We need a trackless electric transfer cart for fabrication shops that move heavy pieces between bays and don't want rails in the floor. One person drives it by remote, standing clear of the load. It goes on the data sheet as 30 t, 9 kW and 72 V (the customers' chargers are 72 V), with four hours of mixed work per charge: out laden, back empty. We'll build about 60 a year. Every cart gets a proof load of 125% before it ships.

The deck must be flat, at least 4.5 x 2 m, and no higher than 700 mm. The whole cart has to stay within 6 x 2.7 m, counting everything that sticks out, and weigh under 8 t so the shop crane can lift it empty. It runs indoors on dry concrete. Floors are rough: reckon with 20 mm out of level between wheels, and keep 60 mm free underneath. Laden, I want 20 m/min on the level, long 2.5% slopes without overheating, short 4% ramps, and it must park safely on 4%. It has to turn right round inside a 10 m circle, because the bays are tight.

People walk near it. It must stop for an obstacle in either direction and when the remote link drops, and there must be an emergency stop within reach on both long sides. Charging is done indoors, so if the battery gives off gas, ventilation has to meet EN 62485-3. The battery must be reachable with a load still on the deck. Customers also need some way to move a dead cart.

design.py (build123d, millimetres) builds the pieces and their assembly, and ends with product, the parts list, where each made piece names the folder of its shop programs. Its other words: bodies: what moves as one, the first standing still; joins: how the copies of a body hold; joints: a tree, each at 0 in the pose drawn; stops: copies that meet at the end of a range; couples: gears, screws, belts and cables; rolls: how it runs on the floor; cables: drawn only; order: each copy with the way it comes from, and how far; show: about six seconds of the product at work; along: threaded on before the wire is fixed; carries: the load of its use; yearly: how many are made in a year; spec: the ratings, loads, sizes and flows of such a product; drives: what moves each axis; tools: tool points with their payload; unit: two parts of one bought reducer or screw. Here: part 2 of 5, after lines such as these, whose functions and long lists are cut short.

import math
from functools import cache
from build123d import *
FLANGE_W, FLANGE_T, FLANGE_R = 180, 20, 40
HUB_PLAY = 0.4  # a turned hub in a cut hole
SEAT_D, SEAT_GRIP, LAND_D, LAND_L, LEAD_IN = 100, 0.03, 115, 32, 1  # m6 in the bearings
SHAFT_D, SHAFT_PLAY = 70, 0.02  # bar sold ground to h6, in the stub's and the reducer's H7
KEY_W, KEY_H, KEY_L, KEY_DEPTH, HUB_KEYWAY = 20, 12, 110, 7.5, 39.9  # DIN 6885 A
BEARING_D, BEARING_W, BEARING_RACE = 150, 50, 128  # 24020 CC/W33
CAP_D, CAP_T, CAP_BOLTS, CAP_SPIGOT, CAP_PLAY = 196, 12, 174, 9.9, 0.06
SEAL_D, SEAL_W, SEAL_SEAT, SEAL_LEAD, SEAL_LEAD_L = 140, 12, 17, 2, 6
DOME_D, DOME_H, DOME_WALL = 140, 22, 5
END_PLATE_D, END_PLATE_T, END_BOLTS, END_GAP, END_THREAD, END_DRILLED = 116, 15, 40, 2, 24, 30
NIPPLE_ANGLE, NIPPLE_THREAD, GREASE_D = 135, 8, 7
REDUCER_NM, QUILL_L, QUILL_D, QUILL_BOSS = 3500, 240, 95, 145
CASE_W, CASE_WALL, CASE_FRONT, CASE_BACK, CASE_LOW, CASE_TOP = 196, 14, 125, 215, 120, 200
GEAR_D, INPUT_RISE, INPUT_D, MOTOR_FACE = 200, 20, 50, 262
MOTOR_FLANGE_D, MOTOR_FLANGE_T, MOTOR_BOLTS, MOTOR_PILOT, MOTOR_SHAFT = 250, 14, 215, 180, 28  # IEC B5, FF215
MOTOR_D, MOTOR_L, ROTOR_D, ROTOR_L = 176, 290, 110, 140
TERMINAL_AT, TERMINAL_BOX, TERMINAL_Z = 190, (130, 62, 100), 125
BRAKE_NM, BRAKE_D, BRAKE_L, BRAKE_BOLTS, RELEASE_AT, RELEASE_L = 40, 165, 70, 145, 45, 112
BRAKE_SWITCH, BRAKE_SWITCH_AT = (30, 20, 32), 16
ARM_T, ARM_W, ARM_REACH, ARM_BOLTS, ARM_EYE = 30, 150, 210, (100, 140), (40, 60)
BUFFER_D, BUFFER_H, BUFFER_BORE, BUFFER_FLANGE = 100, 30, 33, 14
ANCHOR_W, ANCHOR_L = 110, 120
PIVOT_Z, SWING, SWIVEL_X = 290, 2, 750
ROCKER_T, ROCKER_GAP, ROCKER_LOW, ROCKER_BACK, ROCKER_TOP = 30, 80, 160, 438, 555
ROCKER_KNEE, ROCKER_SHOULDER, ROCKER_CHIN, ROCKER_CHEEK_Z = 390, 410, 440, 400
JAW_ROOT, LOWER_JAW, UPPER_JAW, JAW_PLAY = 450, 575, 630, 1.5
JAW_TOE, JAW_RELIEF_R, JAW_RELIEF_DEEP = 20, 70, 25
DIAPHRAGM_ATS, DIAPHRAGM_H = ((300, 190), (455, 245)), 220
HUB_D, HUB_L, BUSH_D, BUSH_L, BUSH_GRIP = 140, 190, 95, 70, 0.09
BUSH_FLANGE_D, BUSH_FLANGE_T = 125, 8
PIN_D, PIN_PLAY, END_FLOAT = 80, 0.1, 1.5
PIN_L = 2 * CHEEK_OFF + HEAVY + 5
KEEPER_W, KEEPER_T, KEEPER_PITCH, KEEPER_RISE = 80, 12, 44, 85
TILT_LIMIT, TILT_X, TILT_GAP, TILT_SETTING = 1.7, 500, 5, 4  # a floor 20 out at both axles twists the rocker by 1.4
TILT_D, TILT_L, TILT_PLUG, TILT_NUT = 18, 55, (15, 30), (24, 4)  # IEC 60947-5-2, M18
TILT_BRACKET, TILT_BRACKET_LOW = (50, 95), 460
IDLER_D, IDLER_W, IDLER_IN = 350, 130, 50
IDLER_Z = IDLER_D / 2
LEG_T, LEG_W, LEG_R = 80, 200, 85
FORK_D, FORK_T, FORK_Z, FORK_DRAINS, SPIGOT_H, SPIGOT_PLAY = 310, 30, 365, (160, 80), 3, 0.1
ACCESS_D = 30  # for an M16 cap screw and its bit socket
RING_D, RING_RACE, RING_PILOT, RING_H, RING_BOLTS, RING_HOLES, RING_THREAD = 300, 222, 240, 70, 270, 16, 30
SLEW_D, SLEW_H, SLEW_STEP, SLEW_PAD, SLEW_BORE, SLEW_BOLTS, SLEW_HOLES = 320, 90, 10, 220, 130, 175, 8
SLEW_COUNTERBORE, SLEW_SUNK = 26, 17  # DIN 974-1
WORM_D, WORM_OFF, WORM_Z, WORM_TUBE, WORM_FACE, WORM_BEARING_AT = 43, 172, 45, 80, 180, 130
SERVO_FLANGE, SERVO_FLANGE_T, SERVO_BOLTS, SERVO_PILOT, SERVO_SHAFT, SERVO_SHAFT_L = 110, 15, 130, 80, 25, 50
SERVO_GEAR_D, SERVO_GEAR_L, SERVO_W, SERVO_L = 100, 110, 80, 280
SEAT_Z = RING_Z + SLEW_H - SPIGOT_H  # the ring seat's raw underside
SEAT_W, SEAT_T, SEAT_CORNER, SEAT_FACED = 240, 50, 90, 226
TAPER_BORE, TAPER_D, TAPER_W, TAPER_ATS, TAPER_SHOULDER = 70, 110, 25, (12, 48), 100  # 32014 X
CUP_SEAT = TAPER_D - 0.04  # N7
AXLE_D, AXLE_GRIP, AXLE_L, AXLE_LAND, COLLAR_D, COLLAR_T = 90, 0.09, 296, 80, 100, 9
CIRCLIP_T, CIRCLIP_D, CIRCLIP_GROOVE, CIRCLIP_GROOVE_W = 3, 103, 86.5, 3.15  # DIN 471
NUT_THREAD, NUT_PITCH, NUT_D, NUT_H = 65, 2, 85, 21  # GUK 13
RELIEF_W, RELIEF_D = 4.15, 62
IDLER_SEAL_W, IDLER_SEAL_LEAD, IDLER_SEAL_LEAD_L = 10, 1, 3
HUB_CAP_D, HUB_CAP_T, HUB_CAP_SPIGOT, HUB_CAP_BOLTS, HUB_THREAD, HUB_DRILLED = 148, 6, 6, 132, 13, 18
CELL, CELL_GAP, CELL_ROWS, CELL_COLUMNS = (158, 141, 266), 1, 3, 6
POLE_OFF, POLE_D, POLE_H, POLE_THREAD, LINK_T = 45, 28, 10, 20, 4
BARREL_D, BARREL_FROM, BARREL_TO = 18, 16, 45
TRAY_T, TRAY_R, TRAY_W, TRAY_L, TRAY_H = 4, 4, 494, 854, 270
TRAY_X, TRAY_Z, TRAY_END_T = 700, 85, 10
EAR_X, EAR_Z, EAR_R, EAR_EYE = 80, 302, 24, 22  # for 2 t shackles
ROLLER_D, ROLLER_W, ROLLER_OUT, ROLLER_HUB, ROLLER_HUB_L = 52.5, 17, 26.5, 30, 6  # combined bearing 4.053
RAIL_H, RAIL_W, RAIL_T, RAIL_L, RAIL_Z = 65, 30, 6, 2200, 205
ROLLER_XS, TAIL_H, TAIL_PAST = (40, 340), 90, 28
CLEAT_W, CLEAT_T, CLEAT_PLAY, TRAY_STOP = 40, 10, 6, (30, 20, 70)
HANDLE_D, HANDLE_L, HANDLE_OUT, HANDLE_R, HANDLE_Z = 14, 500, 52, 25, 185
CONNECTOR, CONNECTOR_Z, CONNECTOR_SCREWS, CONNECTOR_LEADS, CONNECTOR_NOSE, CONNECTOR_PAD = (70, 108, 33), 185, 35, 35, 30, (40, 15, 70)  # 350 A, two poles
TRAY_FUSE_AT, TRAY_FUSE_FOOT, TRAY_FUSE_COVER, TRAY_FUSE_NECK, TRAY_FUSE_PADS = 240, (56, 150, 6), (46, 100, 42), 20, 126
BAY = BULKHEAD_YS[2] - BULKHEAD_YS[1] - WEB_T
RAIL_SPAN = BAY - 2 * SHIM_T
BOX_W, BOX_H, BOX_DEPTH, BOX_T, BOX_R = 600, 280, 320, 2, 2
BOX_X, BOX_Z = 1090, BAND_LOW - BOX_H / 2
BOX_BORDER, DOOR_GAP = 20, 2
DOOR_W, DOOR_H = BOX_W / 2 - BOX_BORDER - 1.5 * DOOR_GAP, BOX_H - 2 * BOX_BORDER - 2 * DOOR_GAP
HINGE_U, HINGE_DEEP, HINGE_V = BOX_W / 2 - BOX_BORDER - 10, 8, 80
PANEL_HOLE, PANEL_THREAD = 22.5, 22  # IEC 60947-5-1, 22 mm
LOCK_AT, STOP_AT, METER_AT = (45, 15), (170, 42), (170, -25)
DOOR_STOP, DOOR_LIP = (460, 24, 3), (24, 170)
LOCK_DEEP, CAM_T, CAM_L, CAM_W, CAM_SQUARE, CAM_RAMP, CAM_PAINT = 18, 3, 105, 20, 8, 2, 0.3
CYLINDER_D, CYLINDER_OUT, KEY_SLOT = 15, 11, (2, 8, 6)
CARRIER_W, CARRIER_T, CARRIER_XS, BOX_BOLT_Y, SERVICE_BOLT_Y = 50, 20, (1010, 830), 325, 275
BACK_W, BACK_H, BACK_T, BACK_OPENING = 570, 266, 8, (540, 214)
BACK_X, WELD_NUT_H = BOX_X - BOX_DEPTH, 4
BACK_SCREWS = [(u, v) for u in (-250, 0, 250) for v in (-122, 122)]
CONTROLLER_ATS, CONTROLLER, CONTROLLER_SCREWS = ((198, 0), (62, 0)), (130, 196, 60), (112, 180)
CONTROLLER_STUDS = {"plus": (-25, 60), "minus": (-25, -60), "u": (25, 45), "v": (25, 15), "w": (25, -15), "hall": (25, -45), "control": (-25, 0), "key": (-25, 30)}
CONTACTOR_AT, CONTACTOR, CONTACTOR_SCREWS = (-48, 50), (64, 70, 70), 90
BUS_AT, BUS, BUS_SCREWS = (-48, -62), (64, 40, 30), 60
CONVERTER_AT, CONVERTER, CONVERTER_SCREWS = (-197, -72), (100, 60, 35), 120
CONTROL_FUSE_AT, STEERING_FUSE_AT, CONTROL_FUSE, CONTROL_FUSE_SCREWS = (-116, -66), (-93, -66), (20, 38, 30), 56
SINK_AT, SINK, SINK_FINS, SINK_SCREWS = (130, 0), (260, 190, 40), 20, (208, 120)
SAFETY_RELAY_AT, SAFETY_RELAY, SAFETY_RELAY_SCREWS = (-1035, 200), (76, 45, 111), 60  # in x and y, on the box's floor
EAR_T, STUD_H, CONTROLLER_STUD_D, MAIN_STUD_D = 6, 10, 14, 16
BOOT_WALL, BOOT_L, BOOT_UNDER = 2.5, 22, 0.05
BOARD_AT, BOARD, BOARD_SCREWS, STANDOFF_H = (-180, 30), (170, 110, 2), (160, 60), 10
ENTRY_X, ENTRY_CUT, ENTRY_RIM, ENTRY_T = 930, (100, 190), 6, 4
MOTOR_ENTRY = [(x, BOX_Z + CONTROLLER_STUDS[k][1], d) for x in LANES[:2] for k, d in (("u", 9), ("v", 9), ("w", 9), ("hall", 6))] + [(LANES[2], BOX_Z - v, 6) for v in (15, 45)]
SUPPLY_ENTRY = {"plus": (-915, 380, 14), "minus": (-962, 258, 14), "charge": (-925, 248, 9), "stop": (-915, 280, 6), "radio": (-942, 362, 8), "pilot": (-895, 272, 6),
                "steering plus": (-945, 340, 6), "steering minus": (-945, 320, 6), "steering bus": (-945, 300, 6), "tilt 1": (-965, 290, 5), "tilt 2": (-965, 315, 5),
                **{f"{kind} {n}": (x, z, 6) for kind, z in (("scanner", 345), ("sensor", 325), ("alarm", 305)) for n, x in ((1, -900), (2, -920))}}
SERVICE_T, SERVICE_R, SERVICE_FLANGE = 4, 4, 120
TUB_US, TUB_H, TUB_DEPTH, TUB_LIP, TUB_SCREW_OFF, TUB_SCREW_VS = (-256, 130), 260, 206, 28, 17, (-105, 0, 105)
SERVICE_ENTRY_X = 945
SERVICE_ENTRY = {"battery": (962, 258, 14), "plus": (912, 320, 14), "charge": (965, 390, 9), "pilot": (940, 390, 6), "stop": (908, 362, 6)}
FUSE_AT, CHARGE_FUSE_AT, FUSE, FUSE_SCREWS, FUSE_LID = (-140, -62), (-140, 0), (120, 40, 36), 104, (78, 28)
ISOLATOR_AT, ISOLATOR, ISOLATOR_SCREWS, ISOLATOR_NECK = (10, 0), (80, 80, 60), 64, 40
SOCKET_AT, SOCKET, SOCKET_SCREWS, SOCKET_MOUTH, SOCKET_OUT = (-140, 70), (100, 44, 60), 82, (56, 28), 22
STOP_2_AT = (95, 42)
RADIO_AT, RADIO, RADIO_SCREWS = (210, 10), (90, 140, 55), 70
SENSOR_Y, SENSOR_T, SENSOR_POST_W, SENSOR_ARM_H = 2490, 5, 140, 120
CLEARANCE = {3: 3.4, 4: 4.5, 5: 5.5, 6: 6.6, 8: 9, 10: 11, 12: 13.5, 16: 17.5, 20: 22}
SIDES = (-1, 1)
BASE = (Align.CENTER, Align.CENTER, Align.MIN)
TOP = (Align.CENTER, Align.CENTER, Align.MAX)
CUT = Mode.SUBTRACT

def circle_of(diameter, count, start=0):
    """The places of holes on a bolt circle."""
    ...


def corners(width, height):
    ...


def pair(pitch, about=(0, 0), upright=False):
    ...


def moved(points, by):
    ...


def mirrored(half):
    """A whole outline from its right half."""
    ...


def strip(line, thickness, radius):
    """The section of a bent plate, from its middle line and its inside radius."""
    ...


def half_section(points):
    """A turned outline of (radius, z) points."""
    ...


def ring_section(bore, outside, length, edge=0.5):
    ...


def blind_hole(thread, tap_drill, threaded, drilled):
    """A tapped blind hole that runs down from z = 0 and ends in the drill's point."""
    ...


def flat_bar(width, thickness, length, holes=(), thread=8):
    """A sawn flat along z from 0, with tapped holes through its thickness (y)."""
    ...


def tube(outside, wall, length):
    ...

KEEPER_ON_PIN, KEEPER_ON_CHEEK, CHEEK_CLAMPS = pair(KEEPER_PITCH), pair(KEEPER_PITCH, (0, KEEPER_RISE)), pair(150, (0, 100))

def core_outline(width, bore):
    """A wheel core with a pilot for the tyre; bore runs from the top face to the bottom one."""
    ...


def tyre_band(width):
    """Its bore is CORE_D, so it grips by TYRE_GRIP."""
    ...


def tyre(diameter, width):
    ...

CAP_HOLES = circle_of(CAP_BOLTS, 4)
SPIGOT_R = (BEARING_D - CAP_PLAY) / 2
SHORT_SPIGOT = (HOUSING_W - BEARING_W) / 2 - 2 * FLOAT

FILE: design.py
def make_blind_cover():
    """Its short spigot lets the outer bearing float."""
    big, dome, room = CAP_D / 2, DOME_D / 2, DOME_D / 2 - DOME_WALL
    with BuildPart() as part:
        revolve(half_section([(room, -SHORT_SPIGOT), (SPIGOT_R - 1, -SHORT_SPIGOT), (SPIGOT_R, 1 - SHORT_SPIGOT), (SPIGOT_R, 0), (big, 0), (big, CAP_T - 1), (big - 1, CAP_T), (dome, CAP_T),
                              (dome, DOME_H - 3), (dome - 3, DOME_H), (0, DOME_H), (0, DOME_H - DOME_WALL), (room, DOME_H - DOME_WALL)]), Axis.Z)
        with Locations(CAP_HOLES):
            Hole(CLEARANCE[8] / 2)
    return part.part


def make_roller_inner_ring():
    """With its two rows of rollers."""
    r, land, race, w = SEAT_D / 2, LAND_D / 2 + 1, BEARING_RACE / 2, BEARING_W / 2
    with BuildPart() as part:
        revolve(half_section([(r, -w), (land, -w), (land, 4 - w), (race + 2, 4 - w), (race + 6, 0), (race + 2, w - 4), (land, w - 4), (land, w), (r, w)]), Axis.Z)
    return part.part


def make_roller_outer_ring():
    big, race, w = BEARING_D / 2, BEARING_RACE / 2 + 0.05, BEARING_W / 2
    with BuildPart() as part:
        revolve(half_section([(race + 2, -w), (big, -w), (big, w), (race + 2, w), (race + 2, w - 4), (race + 6, 0), (race + 2, 4 - w)]), Axis.Z)
    return part.part


def lip_seal(shaft, outside, width):
    """z = 0 is its back, which faces the bearing: the lip points outward, so it keeps dirt out and lets air and spent grease pass."""
    r, big = shaft / 2, outside / 2
    with BuildPart() as part:
        revolve(half_section([(r + 2, 0), (big, 0), (big, width), (big - 3, width), (big - 3, 3), (r + 4, 3), (r + 3, width - 2), (r, width - 2), (r, width - 4)]), Axis.Z)
    return part.part


def make_drive_seal():
    return lip_seal(LAND_D, SEAL_D, SEAL_W)


def make_grease_nipple():
    with BuildPart() as part:
        with BuildSketch():
            RegularPolygon(4.5, 6, major_radius=False)
        extrude(amount=4)
        revolve(half_section([(0, -5.5), (4, -5.5), (4, 0), (2.4, 0), (2.4, 7), (3.2, 8.5), (2.2, 11), (0, 11)]), Axis.Z)
    return part.part


INPUT_PLANE = Plane((0, MOTOR_FACE, INPUT_RISE), x_dir=(-1, 0, 0), z_dir=(0, 1, 0))
MOTOR_HOLES, BRAKE_HOLES = circle_of(MOTOR_BOLTS, 4, 45), circle_of(BRAKE_BOLTS, 3, 30)


def make_reducer_case():
    with BuildPart() as part:
        with BuildSketch(Plane.YZ) as side:
            Polygon((-CASE_FRONT, -CASE_LOW), (CASE_BACK, -CASE_LOW), (CASE_BACK, CASE_TOP - 70), (CASE_BACK - 80, CASE_TOP), (-CASE_FRONT, CASE_TOP), align=None)
            fillet(side.vertices().group_by(Axis.Y)[0], 70)
            fillet(side.vertices().group_by(Axis.Y)[-1], 20)
        extrude(amount=CASE_W / 2, both=True)
        Cylinder(QUILL_BOSS / 2, QUILL_L - 6, rotation=(0, 90, 0))
        with Locations(INPUT_PLANE):
            Cylinder(92, MOTOR_FACE - CASE_BACK + 1, align=TOP)
            Cylinder(MOTOR_FLANGE_D / 2, 20, align=TOP)
            Cylinder(MOTOR_PILOT / 2, 5, align=TOP, mode=CUT)
            Cylinder(INPUT_D / 2 + 0.05, MOTOR_FACE - GEAR_D / 2, align=TOP, mode=CUT)
            with Locations((0, 0, -35)):
                Cylinder(INPUT_D / 2 + 15.05, 20.1, mode=CUT)
            with Locations(MOTOR_HOLES):
                Cylinder(6, 20, align=TOP, mode=CUT)
        with BuildSketch(Plane.YZ):
            with Locations(((CASE_BACK - CASE_FRONT) / 2, 25)):
                RectangleRounded(CASE_BACK + CASE_FRONT - 2 * CASE_WALL, 2 * (CASE_LOW - CASE_WALL + 25), 70)
        extrude(amount=CASE_W / 2 - CASE_WALL, both=True, mode=CUT)
        Cylinder(QUILL_D / 2 + 0.05, QUILL_L, rotation=(0, 90, 0), mode=CUT)
        with Locations([(x, y, CASE_TOP) for x, y in corners(*ARM_BOLTS)]):
            Cylinder(8, 28, align=TOP, mode=CUT)
    return part.part


def make_reducer_output():
    """The hollow shaft with its wheel; it lies along z, keyway toward +x."""
    with BuildPart() as part:
        Cylinder(QUILL_D / 2, QUILL_L)
        Cylinder(GEAR_D / 2, 60)
        Cylinder(SHAFT_D / 2, QUILL_L, mode=CUT)
        Box(HUB_KEYWAY, KEY_W, QUILL_L, align=(Align.MIN, Align.CENTER, Align.CENTER), mode=CUT)
    return part.part


def make_reducer_input():
    """The input quill and pinion; z = 0 is the motor's flange face."""
    with BuildPart() as part:
        with Locations((0, 0, -6)):
            Cylinder(INPUT_D / 2, MOTOR_FACE - GEAR_D / 2 - 6.1, align=TOP)
        with Locations((0, 0, -35)):
            Cylinder(INPUT_D / 2 + 15, 20)  # its bearing
        Cylinder(MOTOR_SHAFT / 2, 64, align=TOP, mode=CUT)
        Box(8, MOTOR_SHAFT / 2 + 3.3, 64, align=(Align.CENTER, Align.MIN, Align.MAX), mode=CUT)
    return part.part


GLAND_US = {"u": -48, "v": -24, "w": 0, "hall": 24}
GLAND_AT = TERMINAL_AT + TERMINAL_BOX[2] / 2 + 14


def make_motor_stator():
    with BuildPart() as part:
        Cylinder(MOTOR_FLANGE_D / 2, MOTOR_FLANGE_T, align=BASE)
        Cylinder(MOTOR_PILOT / 2, 4, align=TOP)
        Cylinder(MOTOR_D / 2, MOTOR_L, align=BASE)
        with BuildSketch(Plane.XY.offset(60)):
            with Locations([Rot(0, 0, quarter + a) * Pos(MOTOR_D / 2 + 5, 0) for quarter in (0, 180, 270) for a in (-24, -12, 0, 12, 24)]):
                Rectangle(18, 5)
        extrude(amount=MOTOR_L - 80)
        with Locations((0, MOTOR_D / 2 + TERMINAL_BOX[1] / 2 - 2, TERMINAL_AT)):
            Box(*TERMINAL_BOX)
        with Locations([(u, TERMINAL_Z, GLAND_AT) for u in GLAND_US.values()]):
            Cylinder(9, 16, align=TOP)
        with Locations((0, 0, MOTOR_L / 2)):
            Cylinder(ROTOR_D / 2 + 0.6, ROTOR_L + 20, mode=CUT)
        Cylinder(15.05, 3 * MOTOR_L, mode=CUT)
        with Locations(MOTOR_HOLES):
            Cylinder(CLEARANCE[12] / 2, MOTOR_FLANGE_T, align=BASE, mode=CUT)
        with Locations([(x, y, MOTOR_L) for x, y in BRAKE_HOLES]):
            Cylinder(4, 16, align=TOP, mode=CUT)
    return part.part


def make_motor_rotor():
    """Both shaft ends with their keys."""
    with BuildPart() as part:
        Cylinder(15, MOTOR_L, align=BASE)
        with Locations((0, 0, MOTOR_L / 2)):
            Cylinder(ROTOR_D / 2, ROTOR_L)
        with Locations((0, 0, -60)):
            Cylinder(MOTOR_SHAFT / 2, MOTOR_L + 100, align=BASE)
        with Locations((0, 0, -33), (0, 0, MOTOR_L + 20)):
            Box(8, MOTOR_SHAFT / 2 + 3, 30, align=(Align.CENTER, Align.MIN, Align.CENTER))
    return part.part


BRAKE_GLAND = (0, 55)


def make_brake_magnet():
    """Friction plate, armature, springs and coil, and the yoke and lever that latch it open when a dead cart is towed by its lugs.
    The switch on its rim feels the armature, and is closed only while the brake is applied."""
    with BuildPart() as part:
        Cylinder(BRAKE_D / 2, BRAKE_L, align=BASE)
        with Locations((BRAKE_D / 2, 0, BRAKE_SWITCH_AT)):
            Box(*BRAKE_SWITCH, align=BASE)
        with Locations((0, 0, RELEASE_AT)):
            Cylinder(BRAKE_D / 2 + 5, 16, arc_size=180, align=(Align.CENTER, Align.MIN, Align.CENTER))
            Cylinder(6, RELEASE_L, rotation=(-90, 0, 0), align=BASE)
        with Locations((*BRAKE_GLAND, BRAKE_L)):
            Cylinder(7, 12, align=BASE)
        with Locations((0, 0, 8)):
            Cylinder(63, 12.4, align=BASE, mode=CUT)
        Cylinder(25.05, BRAKE_L - 20, align=BASE, mode=CUT)
        with Locations(BRAKE_HOLES):
            Hole(CLEARANCE[8] / 2)
    return part.part


def make_brake_disc():
    """The friction disc on its toothed hub."""
    with BuildPart() as part:
        Cylinder(25, 36, align=BASE)
        with Locations((0, 0, 8.2)):
            Cylinder(62, 12, align=BASE)
        Cylinder(MOTOR_SHAFT / 2, 36, align=BASE, mode=CUT)
        Box(8, MOTOR_SHAFT / 2 + 3.3, 36, align=(Align.CENTER, Align.MIN, Align.MIN), mode=CUT)
    return part.part


def make_torque_arm():
    """Its eye is a slot, as it swings along the cart by as much as it squeezes a buffer."""
    end = ARM_BOLTS[1] / 2 + 28
    with BuildPart() as part:
        with BuildSketch() as plan:
            Polygon(*mirrored([(ANCHOR_W / 2, -ARM_REACH - BUFFER_D / 2), (ARM_W / 2, -end), (ARM_W / 2, end)]), align=None)
            fillet(plan.vertices(), 20)
            with Locations(corners(*ARM_BOLTS)):
                Circle(CLEARANCE[16] / 2, mode=CUT)
            with Locations((0, -ARM_REACH)):
                SlotOverall(ARM_EYE[1], ARM_EYE[0], rotation=90, mode=CUT)
        extrude(amount=ARM_T)
    return part.part


def make_rubber_buffer():
    """Drawn as it sits, 5 shorter than free."""
    return tube(BUFFER_D, (BUFFER_D - BUFFER_BORE) / 2, BUFFER_H)


BUFFER_STACK = 2 * BUFFER_H + ARM_T


def make_buffer_sleeve():
    """It takes the bolt's pull, and sets the squeeze of the buffers."""
    bore, r, big = CLEARANCE[20] / 2, BUFFER_BORE / 2, BUFFER_D / 2
    with BuildPart() as part:
        revolve(half_section([(bore, -BUFFER_FLANGE), (big, -BUFFER_FLANGE), (big, 0), (r, 0), (r, BUFFER_STACK - 1), (r - 1, BUFFER_STACK), (bore, BUFFER_STACK)]), Axis.Z)
    return part.part


# ---------------------------------------------------------------- rocker and swivels

JAW_RELIEF_X = LOWER_JAW - JAW_RELIEF_DEEP + JAW_RELIEF_R
JAW_RELIEF_Z = SEAT_Z - JAW_TOE - math.sqrt(JAW_RELIEF_R ** 2 - (JAW_RELIEF_X - LOWER_JAW) ** 2)


def make_rocker_plate():
    """Cranked down between the swivels, to pass under the main beams. A jaw at each end takes a ring seat, with fillet welds on both sides.
    The wheels pull the seat off the lower jaw: its fillets have legs of 15 and run round its toe, and a relief under the toe, dressed smooth, eases their end."""
    over = SEAT_Z + SEAT_T + JAW_PLAY
    jaw = [(LOWER_JAW, SEAT_Z), (JAW_ROOT, SEAT_Z), (JAW_ROOT, over), (UPPER_JAW, over), (UPPER_JAW, over + 10), (LOWER_JAW, ROCKER_TOP)]
    half = [(ROCKER_CHIN, ROCKER_LOW), (LOWER_JAW, ROCKER_CHEEK_Z), *jaw, (ROCKER_SHOULDER, ROCKER_TOP), (ROCKER_KNEE, ROCKER_BACK)]
    with BuildPart() as part:
        with BuildSketch() as face:
            Polygon(*mirrored(half), align=None)
            with Locations((0, JAW_RELIEF_Z)):
                with PolarLocations(JAW_RELIEF_X, 2):
                    Circle(JAW_RELIEF_R, mode=CUT)
            fillet([v for v in face.vertices() if v.Y < ROCKER_CHEEK_Z + 1], 50)
            fillet([v for v in face.vertices() if ROCKER_KNEE - 1 < abs(v.X) < ROCKER_SHOULDER + 1 and v.Y > PIVOT_Z], 30)
            with Locations((0, PIVOT_Z)):
                Circle((HUB_D + HUB_PLAY) / 2, mode=CUT)
        extrude(amount=ROCKER_T / 2, both=True)
    return part.part


def make_rocker_diaphragm():
    """Two each side of the hub tie the plates together against the steering torque."""
    return flat_bar(ROCKER_GAP, FLANGE_T, DIAPHRAGM_H)


HUB_NIPPLE = Location((0, -HUB_D / 2, HUB_L / 2), (90, 0, 0))


def make_rocker_hub():
    """Grease goes in from below, between the bushes."""
    with BuildPart() as part:
        revolve(ring_section(BUSH_D, HUB_D, HUB_L, 1), Axis.Z)
        with Locations(HUB_NIPPLE):
            Cylinder(4, NIPPLE_THREAD, align=TOP, mode=CUT)
            Cylinder(GREASE_D / 2, HUB_D / 2, align=TOP, mode=CUT)
    return part.part


def make_rocker_bush():
    """Its bore closes by the grip when it is pressed in."""
    r, seat, big = (PIN_D + BUSH_GRIP) / 2, (BUSH_D + BUSH_GRIP) / 2, BUSH_FLANGE_D / 2
    with BuildPart() as part:
        revolve(half_section([(r, -BUSH_L), (seat - 1, -BUSH_L), (seat, 1 - BUSH_L), (seat, 0), (big, 0), (big, BUSH_FLANGE_T), (r + 1, BUSH_FLANGE_T), (r, BUSH_FLANGE_T - 1)]), Axis.Z)
    return part.part


def make_rocker_pin():
    """z = 0 is the end at the keeper."""
    hole = blind_hole(12, 10.2, END_THREAD, END_DRILLED)
    with BuildPart() as part:
        Cylinder((PIN_D - PIN_PLAY) / 2, PIN_L, align=TOP)
        chamfer(part.edges().filter_by(GeomType.CIRCLE), 2)
        with Locations(KEEPER_ON_PIN):
            add(hole, mode=CUT)
    return part.part


def make_keeper_plate():
    with BuildPart() as part:
        with BuildSketch():
            with Locations((0, KEEPER_RISE / 2)):
                RectangleRounded(KEEPER_W + 6, KEEPER_RISE + 44, 12)
            with Locations(KEEPER_ON_PIN + KEEPER_ON_CHEEK):
                Circle(CLEARANCE[12] / 2, mode=CUT)
        extrude(amount=KEEPER_T)
    return part.part


TILT_Z = round(SEAT_Z + TILT_X * math.tan(math.radians(TILT_LIMIT)) - TILT_D / 2)  # the sensor drops out once the ring seat's edge has cleared its whole face


def make_tilt_bracket():
    """It hangs behind a deck rib; its origin is the sensor, which is set in the slot with the rocker swung to the limit."""
    with BuildPart() as part:
        with BuildSketch():
            with Locations((0, TILT_BRACKET_LOW - TILT_Z)):
                RectangleRounded(*TILT_BRACKET, 5, align=(Align.CENTER, Align.MIN))
            SlotCenterToCenter(2 * TILT_SETTING, TILT_D + 0.5, rotation=90, mode=CUT)
        extrude(amount=SENSOR_T)
    return part.part


def make_tilt_sensor():
    """With its plug. Its face, z = 0, sees the ring seat's edge until that end of the rocker rises past the limit."""
    with BuildPart() as part:
        Cylinder(TILT_D / 2, TILT_L, align=BASE)
        Cylinder(TILT_PLUG[0] / 2, TILT_L + TILT_PLUG[1], align=BASE)
    return part.part


def make_tilt_sensor_nut():
    with BuildPart() as part:
        with BuildSketch():
            RegularPolygon(TILT_NUT[0] / 2, 6, major_radius=False)
            Circle(TILT_D / 2, mode=CUT)
        extrude(amount=TILT_NUT[1])
    return part.part


RING_TAPPED, SLEW_SCREWS = circle_of(RING_BOLTS, RING_HOLES), circle_of(SLEW_BOLTS, SLEW_HOLES)
RING_SCREWS = [(x, y) for x, y in RING_TAPPED if round(abs(x)) <= round(abs(y))]  # the ten that a ring spanner reaches past the tyres
ACCESS_HOLES = pair(SLEW_BOLTS, upright=True)
SERVO_HOLES = circle_of(SERVO_BOLTS, 4, 45)
WORM_ENDS = [Plane((WORM_OFF, s * WORM_FACE, WORM_Z), x_dir=(-s, 0, 0), z_dir=(0, s, 0)) for s in SIDES]


def make_ring_seat():
    """The slewing drive's seat and spigot are milled into its underside, and its holes tapped, after welding."""
    with BuildPart() as part:
        with BuildSketch() as plan:
            Polygon(*[(x, s * SEAT_W / 2) for x, s in ((JAW_ROOT - SWIVEL_X, -1), (SEAT_W / 2, -1), (SEAT_W / 2, 1), (JAW_ROOT - SWIVEL_X, 1))], align=None)
            fillet(plan.vertices().group_by(Axis.X)[-1], SEAT_CORNER)
            with Locations(SLEW_SCREWS):
                Circle(8, mode=CUT)  # M16
        extrude(amount=SEAT_T)
        with BuildSketch():
            Circle(SEAT_FACED / 2)
            Circle((SLEW_BORE - SPIGOT_PLAY) / 2, mode=CUT)
        extrude(amount=SPIGOT_H, mode=CUT)
    return part.part


def slewing_ring_section(play=0):
    """z = 0 seats on the fork; the balls are a groove."""
    big, race, pilot, top, middle = RING_D / 2 + play, RING_RACE / 2 - play, RING_PILOT / 2, RING_H + play, (RING_H + SLEW_STEP) / 2
    return half_section([(pilot + 1, 0), (big, 0), (big, top), (race, top), (race, middle + 10), (race + 9, middle), (race, middle - 10), (race, 5), (pilot, 5), (pilot, 1)])


def make_slewing_drive_housing():
    """With the bearing's inner ring, which is counterbored from below. Either end of its worm takes the motor; the free one takes a hand crank."""
    bore, pad, big, cover = SLEW_BORE / 2, SLEW_PAD / 2, SLEW_D / 2, SLEW_H - SLEW_STEP
    with BuildPart() as part:
        revolve(half_section([(bore, SLEW_STEP), (big, SLEW_STEP), (big, cover - 6), (big - 6, cover), (pad, cover), (pad, SLEW_H), (bore + 1, SLEW_H), (bore, SLEW_H - 1)]), Axis.Z)
        with Locations(WORM_ENDS[0]):
            Cylinder(WORM_TUBE / 2, 2 * WORM_FACE, align=TOP)
        with BuildSketch(*WORM_ENDS):
            RectangleRounded(SERVO_FLANGE, SERVO_FLANGE, 8)
        extrude(amount=-SERVO_FLANGE_T)
        with Locations(WORM_ENDS):
            Cylinder(SERVO_PILOT / 2, 5, align=TOP, mode=CUT)
            Cylinder(WORM_D / 2 + 0.05, WORM_FACE, align=TOP, mode=CUT)
            with Locations((0, 0, WORM_BEARING_AT - WORM_FACE)):
                Cylinder(WORM_D / 2 + 9.05, 20.1, mode=CUT)
            with Locations(SERVO_HOLES):
                Cylinder(4, SERVO_FLANGE_T, align=TOP, mode=CUT)
        revolve(slewing_ring_section(0.05), Axis.Z, mode=CUT)
        with Locations([Location((x, y, SLEW_STEP), (180, 0, 0)) for x, y in SLEW_SCREWS]):
            CounterBoreHole(CLEARANCE[16] / 2, SLEW_COUNTERBORE / 2, SLEW_SUNK)
    return part.part


def make_slewing_drive_ring():
    """The bearing's outer ring, which is the worm wheel."""
    with BuildPart() as part:
        revolve(slewing_ring_section(), Axis.Z)
        with Locations(RING_TAPPED):
            Cylinder(8, RING_THREAD, align=BASE, mode=CUT)
    return part.part


def make_slewing_drive_worm():
    """With its two bearings, and a keyed bore in each end; z = 0 is the motor's flange face."""
    with BuildPart() as part:
        with Locations((0, 0, -WORM_FACE)):
            Cylinder(WORM_D / 2, 2 * WORM_FACE - 12)
            with Locations([(0, 0, s * WORM_BEARING_AT) for s in SIDES]):
                Cylinder(WORM_D / 2 + 9, 20)
        with Locations((0, 0, 0), Location((0, 0, -2 * WORM_FACE), (0, 180, 0))):
            Cylinder(SERVO_SHAFT / 2, SERVO_SHAFT_L + 4, align=TOP, mode=CUT)
            Box(8, SERVO_SHAFT / 2 + 3.3, SERVO_SHAFT_L + 4, align=(Align.CENTER, Align.MIN, Align.MAX), mode=CUT)
    return part.part


SERVO_STUDS = {(name, way): (u, v) for name, u in (("plus", -24), ("minus", 0), ("bus", 24)) for way, v in (("in", -5), ("out", -25))}


def make_steering_motor():
    """Gear stages, motor, encoder and driver; supply and bus loop through its end face."""
    with BuildPart() as part:
        with BuildSketch():
            RectangleRounded(SERVO_FLANGE, SERVO_FLANGE, 8)
            with Locations(SERVO_HOLES):
                Circle(CLEARANCE[8] / 2, mode=CUT)
        extrude(amount=SERVO_FLANGE_T)
        Cylinder(SERVO_PILOT / 2, 4, align=TOP)
        Cylinder(SERVO_GEAR_D / 2, SERVO_GEAR_L, align=BASE)
        with BuildSketch(Plane.XY.offset(SERVO_GEAR_L)):
            RectangleRounded(SERVO_W, SERVO_W, 8)
        extrude(amount=SERVO_L - SERVO_GEAR_L)
        with Locations([(u, v, SERVO_L) for u, v in SERVO_STUDS.values()]):
            Cylinder(7, STUD_H, align=BASE)
        Cylinder(SERVO_SHAFT / 2 + 0.05, SERVO_GEAR_L, mode=CUT)
        with Locations((0, 0, SERVO_GEAR_L / 2)):
            Cylinder(35.05, 40.1, mode=CUT)
    return part.part


def make_steering_motor_shaft():
    """With its key and its planet carrier."""
    with BuildPart() as part:
        with Locations((0, 0, -SERVO_SHAFT_L)):
            Cylinder(SERVO_SHAFT / 2, SERVO_SHAFT_L + SERVO_GEAR_L / 2, align=BASE)
            Box(8, SERVO_SHAFT / 2 + 3, SERVO_SHAFT_L - 10, align=(Align.CENTER, Align.MIN, Align.MIN))
        with Locations((0, 0, SERVO_GEAR_L / 2)):
            Cylinder(35, 40)
    return part.part


def make_fork_plate():
    """Its seat and spigot are milled after welding. As it is steered, its two access holes come under each pair of the slewing drive's bolts."""
    with BuildPart() as part:
        with BuildSketch():
            Circle(FORK_D / 2)
            with Locations(RING_SCREWS):
                Circle(CLEARANCE[16] / 2, mode=CUT)
        extrude(amount=FORK_T - SPIGOT_H)
        Cylinder((RING_PILOT - SPIGOT_PLAY) / 2, FORK_T, align=BASE)
        with Locations(corners(*FORK_DRAINS)):
            Hole(CLEARANCE[6] / 2)  # they drain the drive's bore
        with Locations(ACCESS_HOLES):
            Hole(ACCESS_D / 2)
    return part.part


LEG_H, GROOVE_FLOOR = FORK_Z - IDLER_Z, (SLEW_BOLTS - ACCESS_D) / 2


def leg_outline():
    with BuildSketch() as face:
        Polygon(*mirrored([(LEG_R, -LEG_R), (LEG_R, 0), (LEG_W / 2, LEG_H)]), align=None)
        fillet(face.vertices().group_by(Axis.Y)[0], 70)
    return face.sketch


def make_fork_leg():
    """It stands between the twin wheels, which roll round each other as it steers; its origin is their axle.
    A groove down each edge leads bolt and driver to the plate's access hole."""
    outline = leg_outline()
    with BuildPart() as part:
        extrude(outline, LEG_T / 2, both=True)
        Hole(AXLE_D / 2)
        with PolarLocations(GROOVE_FLOOR, 2):
            Box(LEG_R, 2 * FORK_Z, ACCESS_D, align=(Align.MIN, Align.CENTER, Align.CENTER), mode=CUT)
        chamfer(part.edges().filter_by(GeomType.CIRCLE).filter_by(lambda e: abs(e.radius - AXLE_D / 2) < 0.1), 1)
    return part.part


AXLE_SHOULDER = IDLER_IN + TAPER_ATS[0]
NUT_AT = IDLER_IN + TAPER_ATS[1] + TAPER_W
AXLE_SEAT_END = NUT_AT - 5
COLLAR_END, CIRCLIP_AT = LEG_T / 2 + COLLAR_T, -LEG_T / 2 - CIRCLIP_GROOVE_W


def make_idler_axle():
    """It goes into the leg up to its collar, and a circlip holds it from the other side."""
    big, land, seat, thread, end = (AXLE_D + AXLE_GRIP) / 2, AXLE_LAND / 2, TAPER_BORE / 2, NUT_THREAD / 2, AXLE_L / 2
    half = [(land, COLLAR_END), (land, AXLE_SHOULDER - IDLER_SEAL_LEAD_L), (land - IDLER_SEAL_LEAD, AXLE_SHOULDER),
            (seat, AXLE_SHOULDER), (seat, AXLE_SEAT_END - 1), (seat - 1, AXLE_SEAT_END), (RELIEF_D / 2, AXLE_SEAT_END),
            (RELIEF_D / 2, AXLE_SEAT_END + RELIEF_W), (thread, AXLE_SEAT_END + RELIEF_W), (thread, end - 1.5), (thread - 1.5, end), (0, end)]
    middle = [(big - 1, -COLLAR_END), (big, 2 - COLLAR_END), (big, CIRCLIP_AT), (CIRCLIP_GROOVE / 2, CIRCLIP_AT), (CIRCLIP_GROOVE / 2, -LEG_T / 2), (big, -LEG_T / 2),
              (big, LEG_T / 2), (COLLAR_D / 2, LEG_T / 2), (COLLAR_D / 2, COLLAR_END - 1), (COLLAR_D / 2 - 1, COLLAR_END)]
    with BuildPart() as part:
        revolve(half_section([*middle, *half, *[(r, -z) for r, z in reversed(half)]]), Axis.Z)
    return part.part


def make_axle_circlip():
    with BuildPart() as part:
        with BuildSketch():
            Circle(CIRCLIP_D / 2)
            Circle(CIRCLIP_GROOVE / 2, mode=CUT)
            Rectangle(CIRCLIP_D, 8, align=(Align.MIN, Align.CENTER), mode=CUT)
        extrude(amount=CIRCLIP_T)
    return part.part


HUB_CAP_HOLES = circle_of(HUB_CAP_BOLTS, 3)


def make_idler_wheel_core():
    """z = 0 is the face toward the leg."""
    seat, land, low, high = CUP_SEAT / 2, TAPER_SHOULDER / 2, TAPER_ATS[0] + TAPER_W, TAPER_ATS[1]
    bore = [(seat + 1, IDLER_W), (seat, IDLER_W - 1), (seat, high), (land, high), (land, low), (seat, low), (seat, 1), (seat + 1, 0)]
    hole = blind_hole(6, 5, HUB_THREAD, HUB_DRILLED)
    with BuildPart() as part:
        revolve(core_outline(IDLER_W, bore), Axis.Z)
        with Locations([(x, y, IDLER_W) for x, y in HUB_CAP_HOLES]):
            add(hole, mode=CUT)
    return part.part


def make_idler_tyre_band():
    return tyre_band(IDLER_W)


def make_idler_tyre():
    return tyre(IDLER_D, IDLER_W)


def make_taper_cone():
    """Inner ring and rollers; z = 0 is its wide end."""
    with BuildPart() as part:
        revolve(half_section([(TAPER_BORE / 2, 0), (45, 0), (45, 6), (52, 6), (47, TAPER_W - 2), (41, TAPER_W - 2), (41, TAPER_W), (TAPER_BORE / 2, TAPER_W)]), Axis.Z)
    return part.part


def make_taper_cup():
    with BuildPart() as part:
        revolve(half_section([(52.03, 6), (TAPER_D / 2, 6), (TAPER_D / 2, TAPER_W), (47.03, TAPER_W), (47.03, TAPER_W - 2)]), Axis.Z)
    return part.part


def make_idler_seal():
    return lip_seal(AXLE_LAND, TAPER_D, IDLER_SEAL_W)


def make_axle_locknut():
    """Its nylon ring holds it wherever it is set; a socket with four lugs turns it from the hub's open end."""
    r, big = NUT_THREAD / 2, NUT_D / 2
    with BuildPart() as part:
        revolve(half_section([(r, 0), (big, 0), (big, NUT_H - 7), (big - 4, NUT_H - 6), (big - 5, NUT_H), (r, NUT_H)]), Axis.Z)
        with PolarLocations(big, 4):
            Box(6, 8, NUT_H, align=BASE, mode=CUT)
    return part.part


HUB_SPIGOT_R = (CUP_SEAT - CAP_PLAY) / 2


def make_hub_cap():
    with BuildPart() as part:
        revolve(half_section([(4, -HUB_CAP_SPIGOT), (HUB_SPIGOT_R - 1, -HUB_CAP_SPIGOT), (HUB_SPIGOT_R, 1 - HUB_CAP_SPIGOT), (HUB_SPIGOT_R, 0), (HUB_CAP_D / 2, 0),
                              (HUB_CAP_D / 2, HUB_CAP_T - 1), (HUB_CAP_D / 2 - 1, HUB_CAP_T), (4, HUB_CAP_T)]), Axis.Z)
        with Locations(HUB_CAP_HOLES):
            Hole(CLEARANCE[6] / 2)
    return part.part


# ---------------------------------------------------------------- battery

def tray_line():
    x, low = (TRAY_W - TRAY_T) / 2, TRAY_T / 2
    return [(-x, TRAY_H), (-x, low), (x, low), (x, TRAY_H)]


def make_battery_tray():
    with BuildPart() as part:
        extrude(strip(tray_line(), TRAY_T, TRAY_R), TRAY_L / 2, both=True)
    return part.part


TAIL_Z, ROLLER_LIFT = RAIL_Z - TRAY_Z, (RAIL_H - 2 * RAIL_T - ROLLER_D) / 2
ROLLER_ATS = [(x - TRAY_X, TAIL_Z - s * ROLLER_LIFT) for x, s in zip(ROLLER_XS, SIDES)]  # the inner one bears upward, the outer one down

def make_tray_end():
    """Its tail reaches under the main beam with two rollers, which stay in the rail when the tray is out. Its lifting ears stand over the cells."""
    with BuildPart() as part:
        with BuildSketch() as face:
            Rectangle(TRAY_W, TRAY_H, align=(Align.CENTER, Align.MIN))
            fillet(face.vertices().group_by(Axis.Y)[0], TRAY_R + TRAY_T)
            with Locations((0, TAIL_Z)):
                RectangleRounded(TAIL_PAST - ROLLER_ATS[0][0], TAIL_H, 20, align=(Align.MAX, Align.CENTER))
            fillet([v for v in face.vertices() if abs(v.X + TRAY_W / 2) < 0.1 and abs(v.Y - TAIL_Z) < TAIL_H / 2 + 1], 40)
            with Locations(pair(2 * EAR_X, (0, EAR_Z))):
                Rectangle(2 * EAR_R, EAR_Z - TRAY_H, align=(Align.CENTER, Align.MAX))
                Circle(EAR_R)
                Circle(EAR_EYE / 2, mode=CUT)
            with Locations(ROLLER_ATS):
                Circle((ROLLER_HUB + HUB_PLAY) / 2, mode=CUT)
        extrude(amount=TRAY_END_T / 2, both=True)
    return part.part


def make_tray_roller():
    """z = 0 lies on the tray's end; the small roller in its face runs on the rail's back."""
    face = ROLLER_OUT - 3
    with BuildPart() as part:
        revolve(half_section([(0, -ROLLER_HUB_L), (ROLLER_HUB / 2, -ROLLER_HUB_L), (ROLLER_HUB / 2, 0), (20, 0), (20, face - ROLLER_W), (ROLLER_D / 2, face - ROLLER_W),
                              (ROLLER_D / 2, face - 3), (ROLLER_D / 2 - 3, face), (0, face)]), Axis.Z)
        with Locations(Location((0, 0, ROLLER_OUT - 10), (90, 0, 0))):
            Cylinder(10, 12)
    return part.part


CLEAT_L, TRAY_BOLT_Y = BAY - 2 * CLEAT_PLAY, (RAIL_SPAN - TRAY_STOP[0]) / 2
CLEAT_HOLES = [CLEAT_L / 2 + s * TRAY_BOLT_Y for s in SIDES]


def make_tray_cleat():
    return flat_bar(CLEAT_W, CLEAT_T, CLEAT_L, CLEAT_HOLES, CLEARANCE[12])


def make_tray_handle():
    half = HANDLE_L / 2
    with BuildPart() as part:
        with BuildLine() as path:
            FilletPolyline((0, -half), (HANDLE_OUT, -half), (HANDLE_OUT, half), (0, half), radius=HANDLE_R)
        with BuildSketch(Plane((0, -half, 0), z_dir=(1, 0, 0))):
            Circle(HANDLE_D / 2)
        sweep(path=path.line)
    return part.part


def make_battery_cell():
    """Minus pole toward -y."""
    with BuildPart() as part:
        Box(*CELL, align=BASE)
        with Locations((0, 0, CELL[2])):
            Cylinder(12, 8, align=BASE)  # relief valve
            with Locations(pair(2 * POLE_OFF, upright=True)):
                Cylinder(POLE_D / 2, POLE_H, align=BASE)
                with Locations((0, 0, POLE_H)):
                    Cylinder(5, POLE_THREAD, align=TOP, mode=CUT)  # M10
    return part.part


def cell_link(pitch):
    with BuildPart() as part:
        with BuildSketch():
            SlotCenterToCenter(pitch, POLE_D)
            with Locations(pair(pitch)):
                Circle(CLEARANCE[10] / 2, mode=CUT)
        extrude(amount=LINK_T)
    return part.part


def make_cable_lug():
    with BuildPart() as part:
        with BuildSketch():
            SlotCenterPoint((BARREL_FROM / 2, 0), (BARREL_FROM, 0), POLE_D - 4)
            Circle(CLEARANCE[10] / 2, mode=CUT)
        extrude(amount=LINK_T)
        with BuildSketch(Plane.YZ.offset(BARREL_FROM)):
            with Locations((0, BARREL_D / 2 + 1)):
                Circle(BARREL_D / 2)
        extrude(amount=BARREL_TO - BARREL_FROM)
    return part.part


CONNECTOR_PAD_HOLES = [(CONNECTOR_PAD[2] + s * CONNECTOR_SCREWS) / 2 for s in SIDES]


def make_connector_pad():
    """One carries the tray's socket, and two its fuse."""
    return flat_bar(*CONNECTOR_PAD, CONNECTOR_PAD_HOLES, 6)


def connector_nose():
    width, length, depth = CONNECTOR
    with BuildPart() as nose:
        with Locations((0, (CONNECTOR_NOSE - length) / 2, depth / 2)):
            Box(width - 8, CONNECTOR_NOSE, depth - 8)
    return nose.part


def make_battery_socket():
    """It stays on the tray, which rolls out once the plug is pulled and laid aside."""
    nose = connector_nose()
    with BuildPart() as part:
        Box(*CONNECTOR, align=BASE)
        add(nose, mode=CUT)
        with Locations(pair(CONNECTOR_SCREWS)):
            Hole(CLEARANCE[6] / 2)
    return part.part


def make_battery_plug():
    (width, length, depth), nose = CONNECTOR, connector_nose()
    with BuildPart() as part:
        with Locations((0, CONNECTOR_NOSE / 2 - length, 0)):
            Box(width, length - CONNECTOR_NOSE, depth, align=BASE)
        add(nose)
    return part.part


TRAY_FUSE_HOLES = corners(CONNECTOR_SCREWS, TRAY_FUSE_PADS)


def make_tray_fuse():
    """Its cover shuts in the link and both lugs; a lead goes into each neck."""
    with BuildPart() as part:
        Box(*TRAY_FUSE_COVER, align=BASE)
        fillet(part.edges().group_by(Axis.Z)[-1], 5)
        Box(*TRAY_FUSE_FOOT, align=BASE)
        with Locations((0, 0, CONNECTOR[2] / 2)):
            Cylinder(TRAY_FUSE_NECK / 2, TRAY_FUSE_FOOT[1], rotation=(90, 0, 0))
        with Locations(TRAY_FUSE_HOLES):
            Hole(CLEARANCE[6] / 2)
    return part.part


CELL_PITCH_X, CELL_PITCH_Y = CELL[0] + CELL_GAP, CELL[1] + CELL_GAP


def make_cell_link():
    return cell_link(CELL_PITCH_Y - 2 * POLE_OFF)


def make_row_link():
    return cell_link(CELL_PITCH_X)


# ---------------------------------------------------------------- control box and service panel

def shell_line():
    """In plan: x runs back from the front frame."""
    back, side = BOX_DEPTH - 1.5 * BOX_T, (BOX_W - BOX_T) / 2
    return [(0, -side), (back, -side), (back, side), (0, side)]


def make_box_shell():
    with BuildPart() as part:
        extrude(strip(shell_line(), BOX_T, BOX_R), BOX_H / 2 - BOX_T, both=True)
        with BuildSketch(Plane.XZ):
            with Locations((BOX_X - BOX_T - ENTRY_X, 0)):
                RectangleRounded(*ENTRY_CUT, 12)
        extrude(amount=BOX_W, both=True, mode=CUT)
        with BuildSketch(Plane.YZ):
            RectangleRounded(*BACK_OPENING, 4)
            with Locations(BACK_SCREWS):
                Circle(CLEARANCE[5] / 2)
        extrude(amount=BOX_DEPTH, mode=CUT)
    return part.part


def make_weld_nut():
    with BuildPart() as part:
        with BuildSketch():
            RegularPolygon(5, 6, major_radius=False)
            Circle(2.5, mode=CUT)
        extrude(amount=WELD_NUT_H)
    return part.part


def make_box_top():
    """It stands out at both sides, for the bolts."""
    with BuildPart() as part:
        with BuildSketch():
            RectangleRounded(BOX_DEPTH - BOX_T, 2 * BOX_BOLT_Y + 40, 2, align=(Align.MIN, Align.CENTER))
            with Locations([(BOX_X - BOX_T - x, s * BOX_BOLT_Y) for x in CARRIER_XS for s in SIDES]):
                Circle(CLEARANCE[12] / 2, mode=CUT)
        extrude(amount=BOX_T)
    return part.part


def make_box_floor():
    with BuildPart() as part:
        with BuildSketch() as plan:
            Rectangle(BOX_DEPTH - BOX_T, BOX_W, align=(Align.MIN, Align.CENTER))
            fillet(plan.vertices().group_by(Axis.X)[-1], BOX_R + BOX_T)
            with Locations(moved(pair(SAFETY_RELAY_SCREWS, SAFETY_RELAY_AT), (BOX_X - BOX_T, 0))):
                Circle(CLEARANCE[5] / 2, mode=CUT)
        extrude(amount=BOX_T)
    return part.part


def make_box_front():
    with BuildPart() as part:
        with BuildSketch():
            Rectangle(BOX_W, BOX_H)
            Rectangle(BOX_W - 2 * BOX_BORDER, BOX_H - 2 * BOX_BORDER, mode=CUT)
        extrude(amount=-BOX_T)
    return part.part


def door(side, holes):
    with BuildPart() as part:
        with BuildSketch():
            with Locations((side * (DOOR_W + DOOR_GAP) / 2, 0)):
                RectangleRounded(DOOR_W, DOOR_H, 2)
            if holes:
                with Locations(holes):
                    Circle(PANEL_HOLE / 2, mode=CUT)
        extrude(amount=-BOX_T)
    return part.part


def make_left_door():
    return door(-1, [])


def make_right_door():
    return door(1, [LOCK_AT, STOP_AT, METER_AT])


def small_plate(width, height, thickness):
    with BuildPart() as part:
        with BuildSketch():
            RectangleRounded(width, height, 2)
        extrude(amount=-thickness)
    return part.part


def make_door_stop():
    return small_plate(*DOOR_STOP)


def make_door_lip():
    """On the left door, behind the right one, which so holds it shut."""
    return small_plate(*DOOR_LIP, BOX_T)


def make_hinge_pin():
    """The fixed half of a concealed hinge; its axis is z, +x is toward the box's side, +y toward its front."""
    with BuildPart() as part:
        with BuildSketch(Plane.XY.offset(-26), Plane.XY.offset(26)):
            Polygon((-3.5, 3.5), (-3.5, -20), (24, -20), (24, HINGE_DEEP - BOX_T), (14, HINGE_DEEP - BOX_T), (14, -13), (3.5, -13), (3.5, 3.5), align=None)
        extrude(amount=5, both=True)
        Cylinder(2.5, 50)
    return part.part


def make_hinge_leaf():
    with BuildPart() as part:
        with BuildSketch():
            Circle(HINGE_DEEP - BOX_T - 1)
            with Locations((0, 2)):
                Rectangle(30, HINGE_DEEP - BOX_T - 2, align=(Align.MAX, Align.MIN))
            Circle(2.55, mode=CUT)
        extrude(amount=20.9, both=True)
    return part.part


def make_lock_body():
    with BuildPart() as part:
        with BuildSketch():
            with Locations((0, -22)):
                RectangleRounded(28, 88, 6)
        extrude(amount=3)
        Cylinder(PANEL_THREAD / 2, LOCK_DEEP - 2, align=TOP)
        Cylinder(6.05, 2 * LOCK_DEEP, mode=CUT)
    return part.part


def make_lock_handle():
    """Its cylinder frees it only with the key in."""
    with BuildPart() as part:
        with BuildSketch(Plane.XY.offset(3.1)):
            with Locations((0, -24)):
                RectangleRounded(18, 70, 5)
        extrude(amount=6)
        with Locations((0, 0, CYLINDER_OUT)):
            Cylinder(CYLINDER_D / 2, KEY_SLOT[2], align=TOP)
            Box(*KEY_SLOT, align=TOP, mode=CUT)
        with Locations((0, 0, 4)):
            Cylinder(6, LOCK_DEEP + 4, align=TOP)
            Box(CAM_SQUARE, CAM_SQUARE, LOCK_DEEP + CAM_T + 3.5, align=TOP)
        with Locations((0, 0, -LOCK_DEEP - CAM_T)):
            Cylinder(2.5, 14, align=BASE, mode=CUT)
    return part.part


CAM_OFFSET = LOCK_DEEP - BOX_T - DOOR_STOP[2] - CAM_PAINT


def make_lock_cam():
    """Its ramped nose rides up behind the upper door stop, and draws the door in."""
    with BuildPart() as part:
        with BuildSketch():
            with Locations((0, (CAM_L - CAM_W / 2) / 2)):
                RectangleRounded(CAM_W, CAM_L + CAM_W / 2, 4)
            Rectangle(CAM_SQUARE + 0.1, CAM_SQUARE + 0.1, mode=CUT)
        extrude(amount=-CAM_T)
        with Locations((0, CAM_L - 7, 0)):
            Box(CAM_W - 4, 12, CAM_OFFSET - CAM_RAMP, align=BASE)
        extrude(part.faces().sort_by(Axis.Z)[-1], CAM_RAMP, taper=65)
    return part.part


def make_panel_nut():
    with BuildPart() as part:
        with BuildSketch():
            RegularPolygon(13.5, 6, major_radius=False)
            Circle(PANEL_THREAD / 2, mode=CUT)
        extrude(amount=-5)
    return part.part


def make_stop_button():
    with BuildPart() as part:
        revolve(half_section([(0, -14), (PANEL_THREAD / 2, -14), (PANEL_THREAD / 2, 0), (15, 0), (15, 8), (12, 9), (12, 18), (29, 24), (29, 31), (20, 37), (0, 39)]), Axis.Z)
    return part.part


STOP_DEEP, METER_DEEP = 48, 30


def make_stop_contact():
    """One contact for each channel."""
    with BuildPart() as part:
        Box(32, 42, STOP_DEEP, align=TOP)
        Cylinder(PANEL_THREAD / 2, 16, align=TOP, mode=CUT)
    return part.part


def make_battery_meter():
    with BuildPart() as part:
        with BuildSketch():
            RectangleRounded(46, 34, 3)
        extrude(amount=7)
        with Locations((0, 0, 7)):
            Box(32, 18, 1, align=TOP, mode=CUT)
        Cylinder(PANEL_THREAD / 2, METER_DEEP, align=TOP)
    return part.part


BOARD_HOLES = corners(*BOARD_SCREWS)
DEVICE_HOLES = [*[p for at in CONTROLLER_ATS for p in moved(corners(*CONTROLLER_SCREWS), at)], *pair(CONTACTOR_SCREWS, CONTACTOR_AT, upright=True),
                *pair(BUS_SCREWS, BUS_AT, upright=True), *pair(CONVERTER_SCREWS, CONVERTER_AT), *[p for at in (CONTROL_FUSE_AT, STEERING_FUSE_AT) for p in pair(CONTROL_FUSE_SCREWS, at, upright=True)]]
SINK_HOLES = moved(corners(*SINK_SCREWS), SINK_AT)


def make_mounting_plate():
    """It closes the box's back, and passes the controllers' heat to the sink behind it."""
    with BuildPart() as part:
        with BuildSketch():
            RectangleRounded(BACK_W, BACK_H, 5)
            with Locations(BACK_SCREWS):
                Circle(CLEARANCE[5] / 2, mode=CUT)
            with Locations(DEVICE_HOLES + SINK_HOLES):
                Circle(2.5, mode=CUT)  # M5
            with Locations(moved(BOARD_HOLES, BOARD_AT)):
                Circle(1.5, mode=CUT)  # M3
        extrude(amount=-BACK_T)
    return part.part


def eared_device(size, holes, studs):
    """A case on a foot that screws hold, with its terminals (u, v, diameter) on top."""
    with BuildPart() as part:
        Box(*size, align=BASE)
        Box(max(size[0], 2 * holes[-1][0] + 16), max(size[1], 2 * holes[-1][1] + 16), EAR_T, align=BASE)
        with Locations(holes):
            Hole(CLEARANCE[5] / 2)
            with Locations((0, 0, EAR_T)):
                Box(18, 18, size[2], align=BASE, mode=CUT)
        for u, v, d in studs:
            with Locations((u, v, size[2])):
                Cylinder(d / 2, STUD_H, align=BASE)
    return part.part


CONTACTOR_STUDS = {"in": (-16, 10), "out": (16, 10), "coil": (-14, -22), "auxiliary": (14, -22)}
BUS_STUDS = {"battery": (-20, 0), "charge": (0, -10), "controllers": (20, 2)}
CONVERTER_STUDS = {"plus": (35, 15), "minus": (35, -15), "out": (-35, 0)}


def make_motor_controller():
    return eared_device(CONTROLLER, corners(*CONTROLLER_SCREWS), [(*at, CONTROLLER_STUD_D) for at in CONTROLLER_STUDS.values()])


def make_main_contactor():
    return eared_device(CONTACTOR, pair(CONTACTOR_SCREWS, upright=True), [(*at, MAIN_STUD_D) for at in CONTACTOR_STUDS.values()])


def make_minus_bar():
    return eared_device(BUS, pair(BUS_SCREWS, upright=True), [(*at, MAIN_STUD_D) for at in BUS_STUDS.values()])


CONTROLLER_BOOTS = [p for at in CONTROLLER_ATS for p in moved([CONTROLLER_STUDS[name] for name in ("plus", "minus", "u", "v", "w")], at)]
MAIN_BOOTS = [*[(*p, CONTACTOR[2]) for p in moved([CONTACTOR_STUDS["in"], CONTACTOR_STUDS["out"]], CONTACTOR_AT)], *[(*p, BUS[2]) for p in moved(BUS_STUDS.values(), BUS_AT)]]


def terminal_boot(stud, cable):
    """Stretched over a live stud, it covers it down to the case, and closes round its cable."""
    r, neck = (1 - BOOT_UNDER) * stud / 2, cable / 2 + 0.25
    with BuildPart() as part:
        revolve(half_section([(r, 0), (r + BOOT_WALL, 0), (r + BOOT_WALL, STUD_H + BOOT_WALL), (neck + 1, BOOT_L), (neck, BOOT_L), (neck, STUD_H), (r, STUD_H)]), Axis.Z)
    return part.part


def make_controller_boot():
    return terminal_boot(CONTROLLER_STUD_D, 10)


def make_main_boot():
    return terminal_boot(MAIN_STUD_D, 14)


def make_converter():
    return eared_device(CONVERTER, pair(CONVERTER_SCREWS), [(*at, 10) for at in CONVERTER_STUDS.values()])


CONTROL_FUSE_STUDS = pair(-20, upright=True)


def make_control_fuse():
    return eared_device(CONTROL_FUSE, pair(CONTROL_FUSE_SCREWS, upright=True), [(*at, 8) for at in CONTROL_FUSE_STUDS])


def make_steering_fuse():
    return make_control_fuse()


def make_heat_sink():
    with BuildPart() as part:
        Box(*SINK[:2], EAR_T, align=BASE)
        with GridLocations(SINK[0] / SINK_FINS, 1, SINK_FINS, 1):
            Box(3, *SINK[1:], align=BASE)
        with Locations(corners(*SINK_SCREWS)):
            Hole(CLEARANCE[5] / 2)
    return part.part


def make_control_board():
    with BuildPart() as part:
        with BuildSketch():
            Rectangle(*BOARD[:2])
            with Locations(BOARD_HOLES):
                Circle(1.6, mode=CUT)
        extrude(amount=BOARD[2])
    return part.part


def make_board_spacer():
    with BuildPart() as part:
        with BuildSketch():
            RegularPolygon(2.75, 6, major_radius=False)
        extrude(amount=STANDOFF_H)
        Cylinder(1.5, 6, align=TOP)
        with Locations((0, 0, STANDOFF_H)):
            Cylinder(1.5, 7, align=TOP, mode=CUT)
    return part.part


def cable_entry(holes):
    """A rubber plate whose groove grips the wall; each cable has its own tight hole."""
    with BuildPart() as part:
        with BuildSketch():
            RectangleRounded(*ENTRY_CUT, 12)
        extrude(amount=BOX_T / 2, both=True)
        with BuildSketch(Plane.XY.offset(BOX_T / 2)):
            RectangleRounded(*(v + 2 * ENTRY_RIM for v in ENTRY_CUT), 12 + ENTRY_RIM)
        extrude(amount=ENTRY_T)
        with BuildSketch(Plane.XY.offset(-BOX_T / 2)):
            RectangleRounded(*(v + 2 for v in ENTRY_CUT), 13)
        extrude(amount=-ENTRY_T)
        for u, v, d in holes:
            with Locations((u, v)):
                Hole(d / 2 + 0.25)
    return part.part


def make_motor_cable_entry():
    return cable_entry([(x + ENTRY_X, z - BOX_Z, d) for x, z, d in MOTOR_ENTRY])


def make_supply_cable_entry():
    return cable_entry([(-x - ENTRY_X, z - BOX_Z, d) for x, z, d in SUPPLY_ENTRY.values()])


def make_service_cable_entry():
    return cable_entry([(SERVICE_ENTRY_X - x, z - BOX_Z, d) for x, z, d in SERVICE_ENTRY.values()])


def service_line():
    """In section: x runs out to the panel's face at 0."""
    x, top = -SERVICE_T / 2, (BOX_H - SERVICE_T) / 2
    return [(x, -BOX_H / 2), (x, top), (-SERVICE_FLANGE, top)]


SERVICE_HOLES = [*pair(FUSE_SCREWS, FUSE_AT), *pair(FUSE_SCREWS, CHARGE_FUSE_AT), *pair(ISOLATOR_SCREWS, ISOLATOR_AT), *pair(SOCKET_SCREWS, SOCKET_AT), *pair(RADIO_SCREWS, RADIO_AT)]
TUB_SCREWS = [(u + s * TUB_SCREW_OFF, v) for u, s in zip(TUB_US, SIDES) for v in TUB_SCREW_VS]


def make_service_panel():
    with BuildPart() as part:
        extrude(strip(service_line(), SERVICE_T, SERVICE_R), BOX_W / 2, both=True)
        with BuildSketch(Plane((0, 0, 0), x_dir=(0, 0, 1), z_dir=(-1, 0, 0))):
            with Locations(SERVICE_HOLES + TUB_SCREWS):
                Circle(CLEARANCE[5] / 2)
            with Locations(FUSE_AT, CHARGE_FUSE_AT):
                RectangleRounded(*(v + 1 for v in FUSE_LID), 3)
            with Locations(ISOLATOR_AT):
                Circle(ISOLATOR_NECK / 2 + 0.5)
            with Locations(STOP_2_AT):
                Circle(PANEL_HOLE / 2)
            with Locations(SOCKET_AT):
                Rectangle(*(v + 1 for v in SOCKET_MOUTH))
        extrude(amount=SERVICE_T, mode=CUT)
        with BuildSketch(Plane.XZ.offset(-BOX_H / 2)):
            with Locations(pair(2 * SERVICE_BOLT_Y, (CARRIER_XS[0] - BOX_X, 0), upright=True)):
                Circle(CLEARANCE[12] / 2)
        extrude(amount=SERVICE_T, mode=CUT)
    return part.part


def tub_line():
    """In plan: x runs along the panel, y back from it."""
    (left, right), lip, back = TUB_US, BOX_T / 2, TUB_DEPTH - BOX_T / 2
    return [(left - TUB_LIP, lip), (left + lip, lip), (left + lip, back), (right - lip, back), (right - lip, lip), (right + TUB_LIP, lip)]
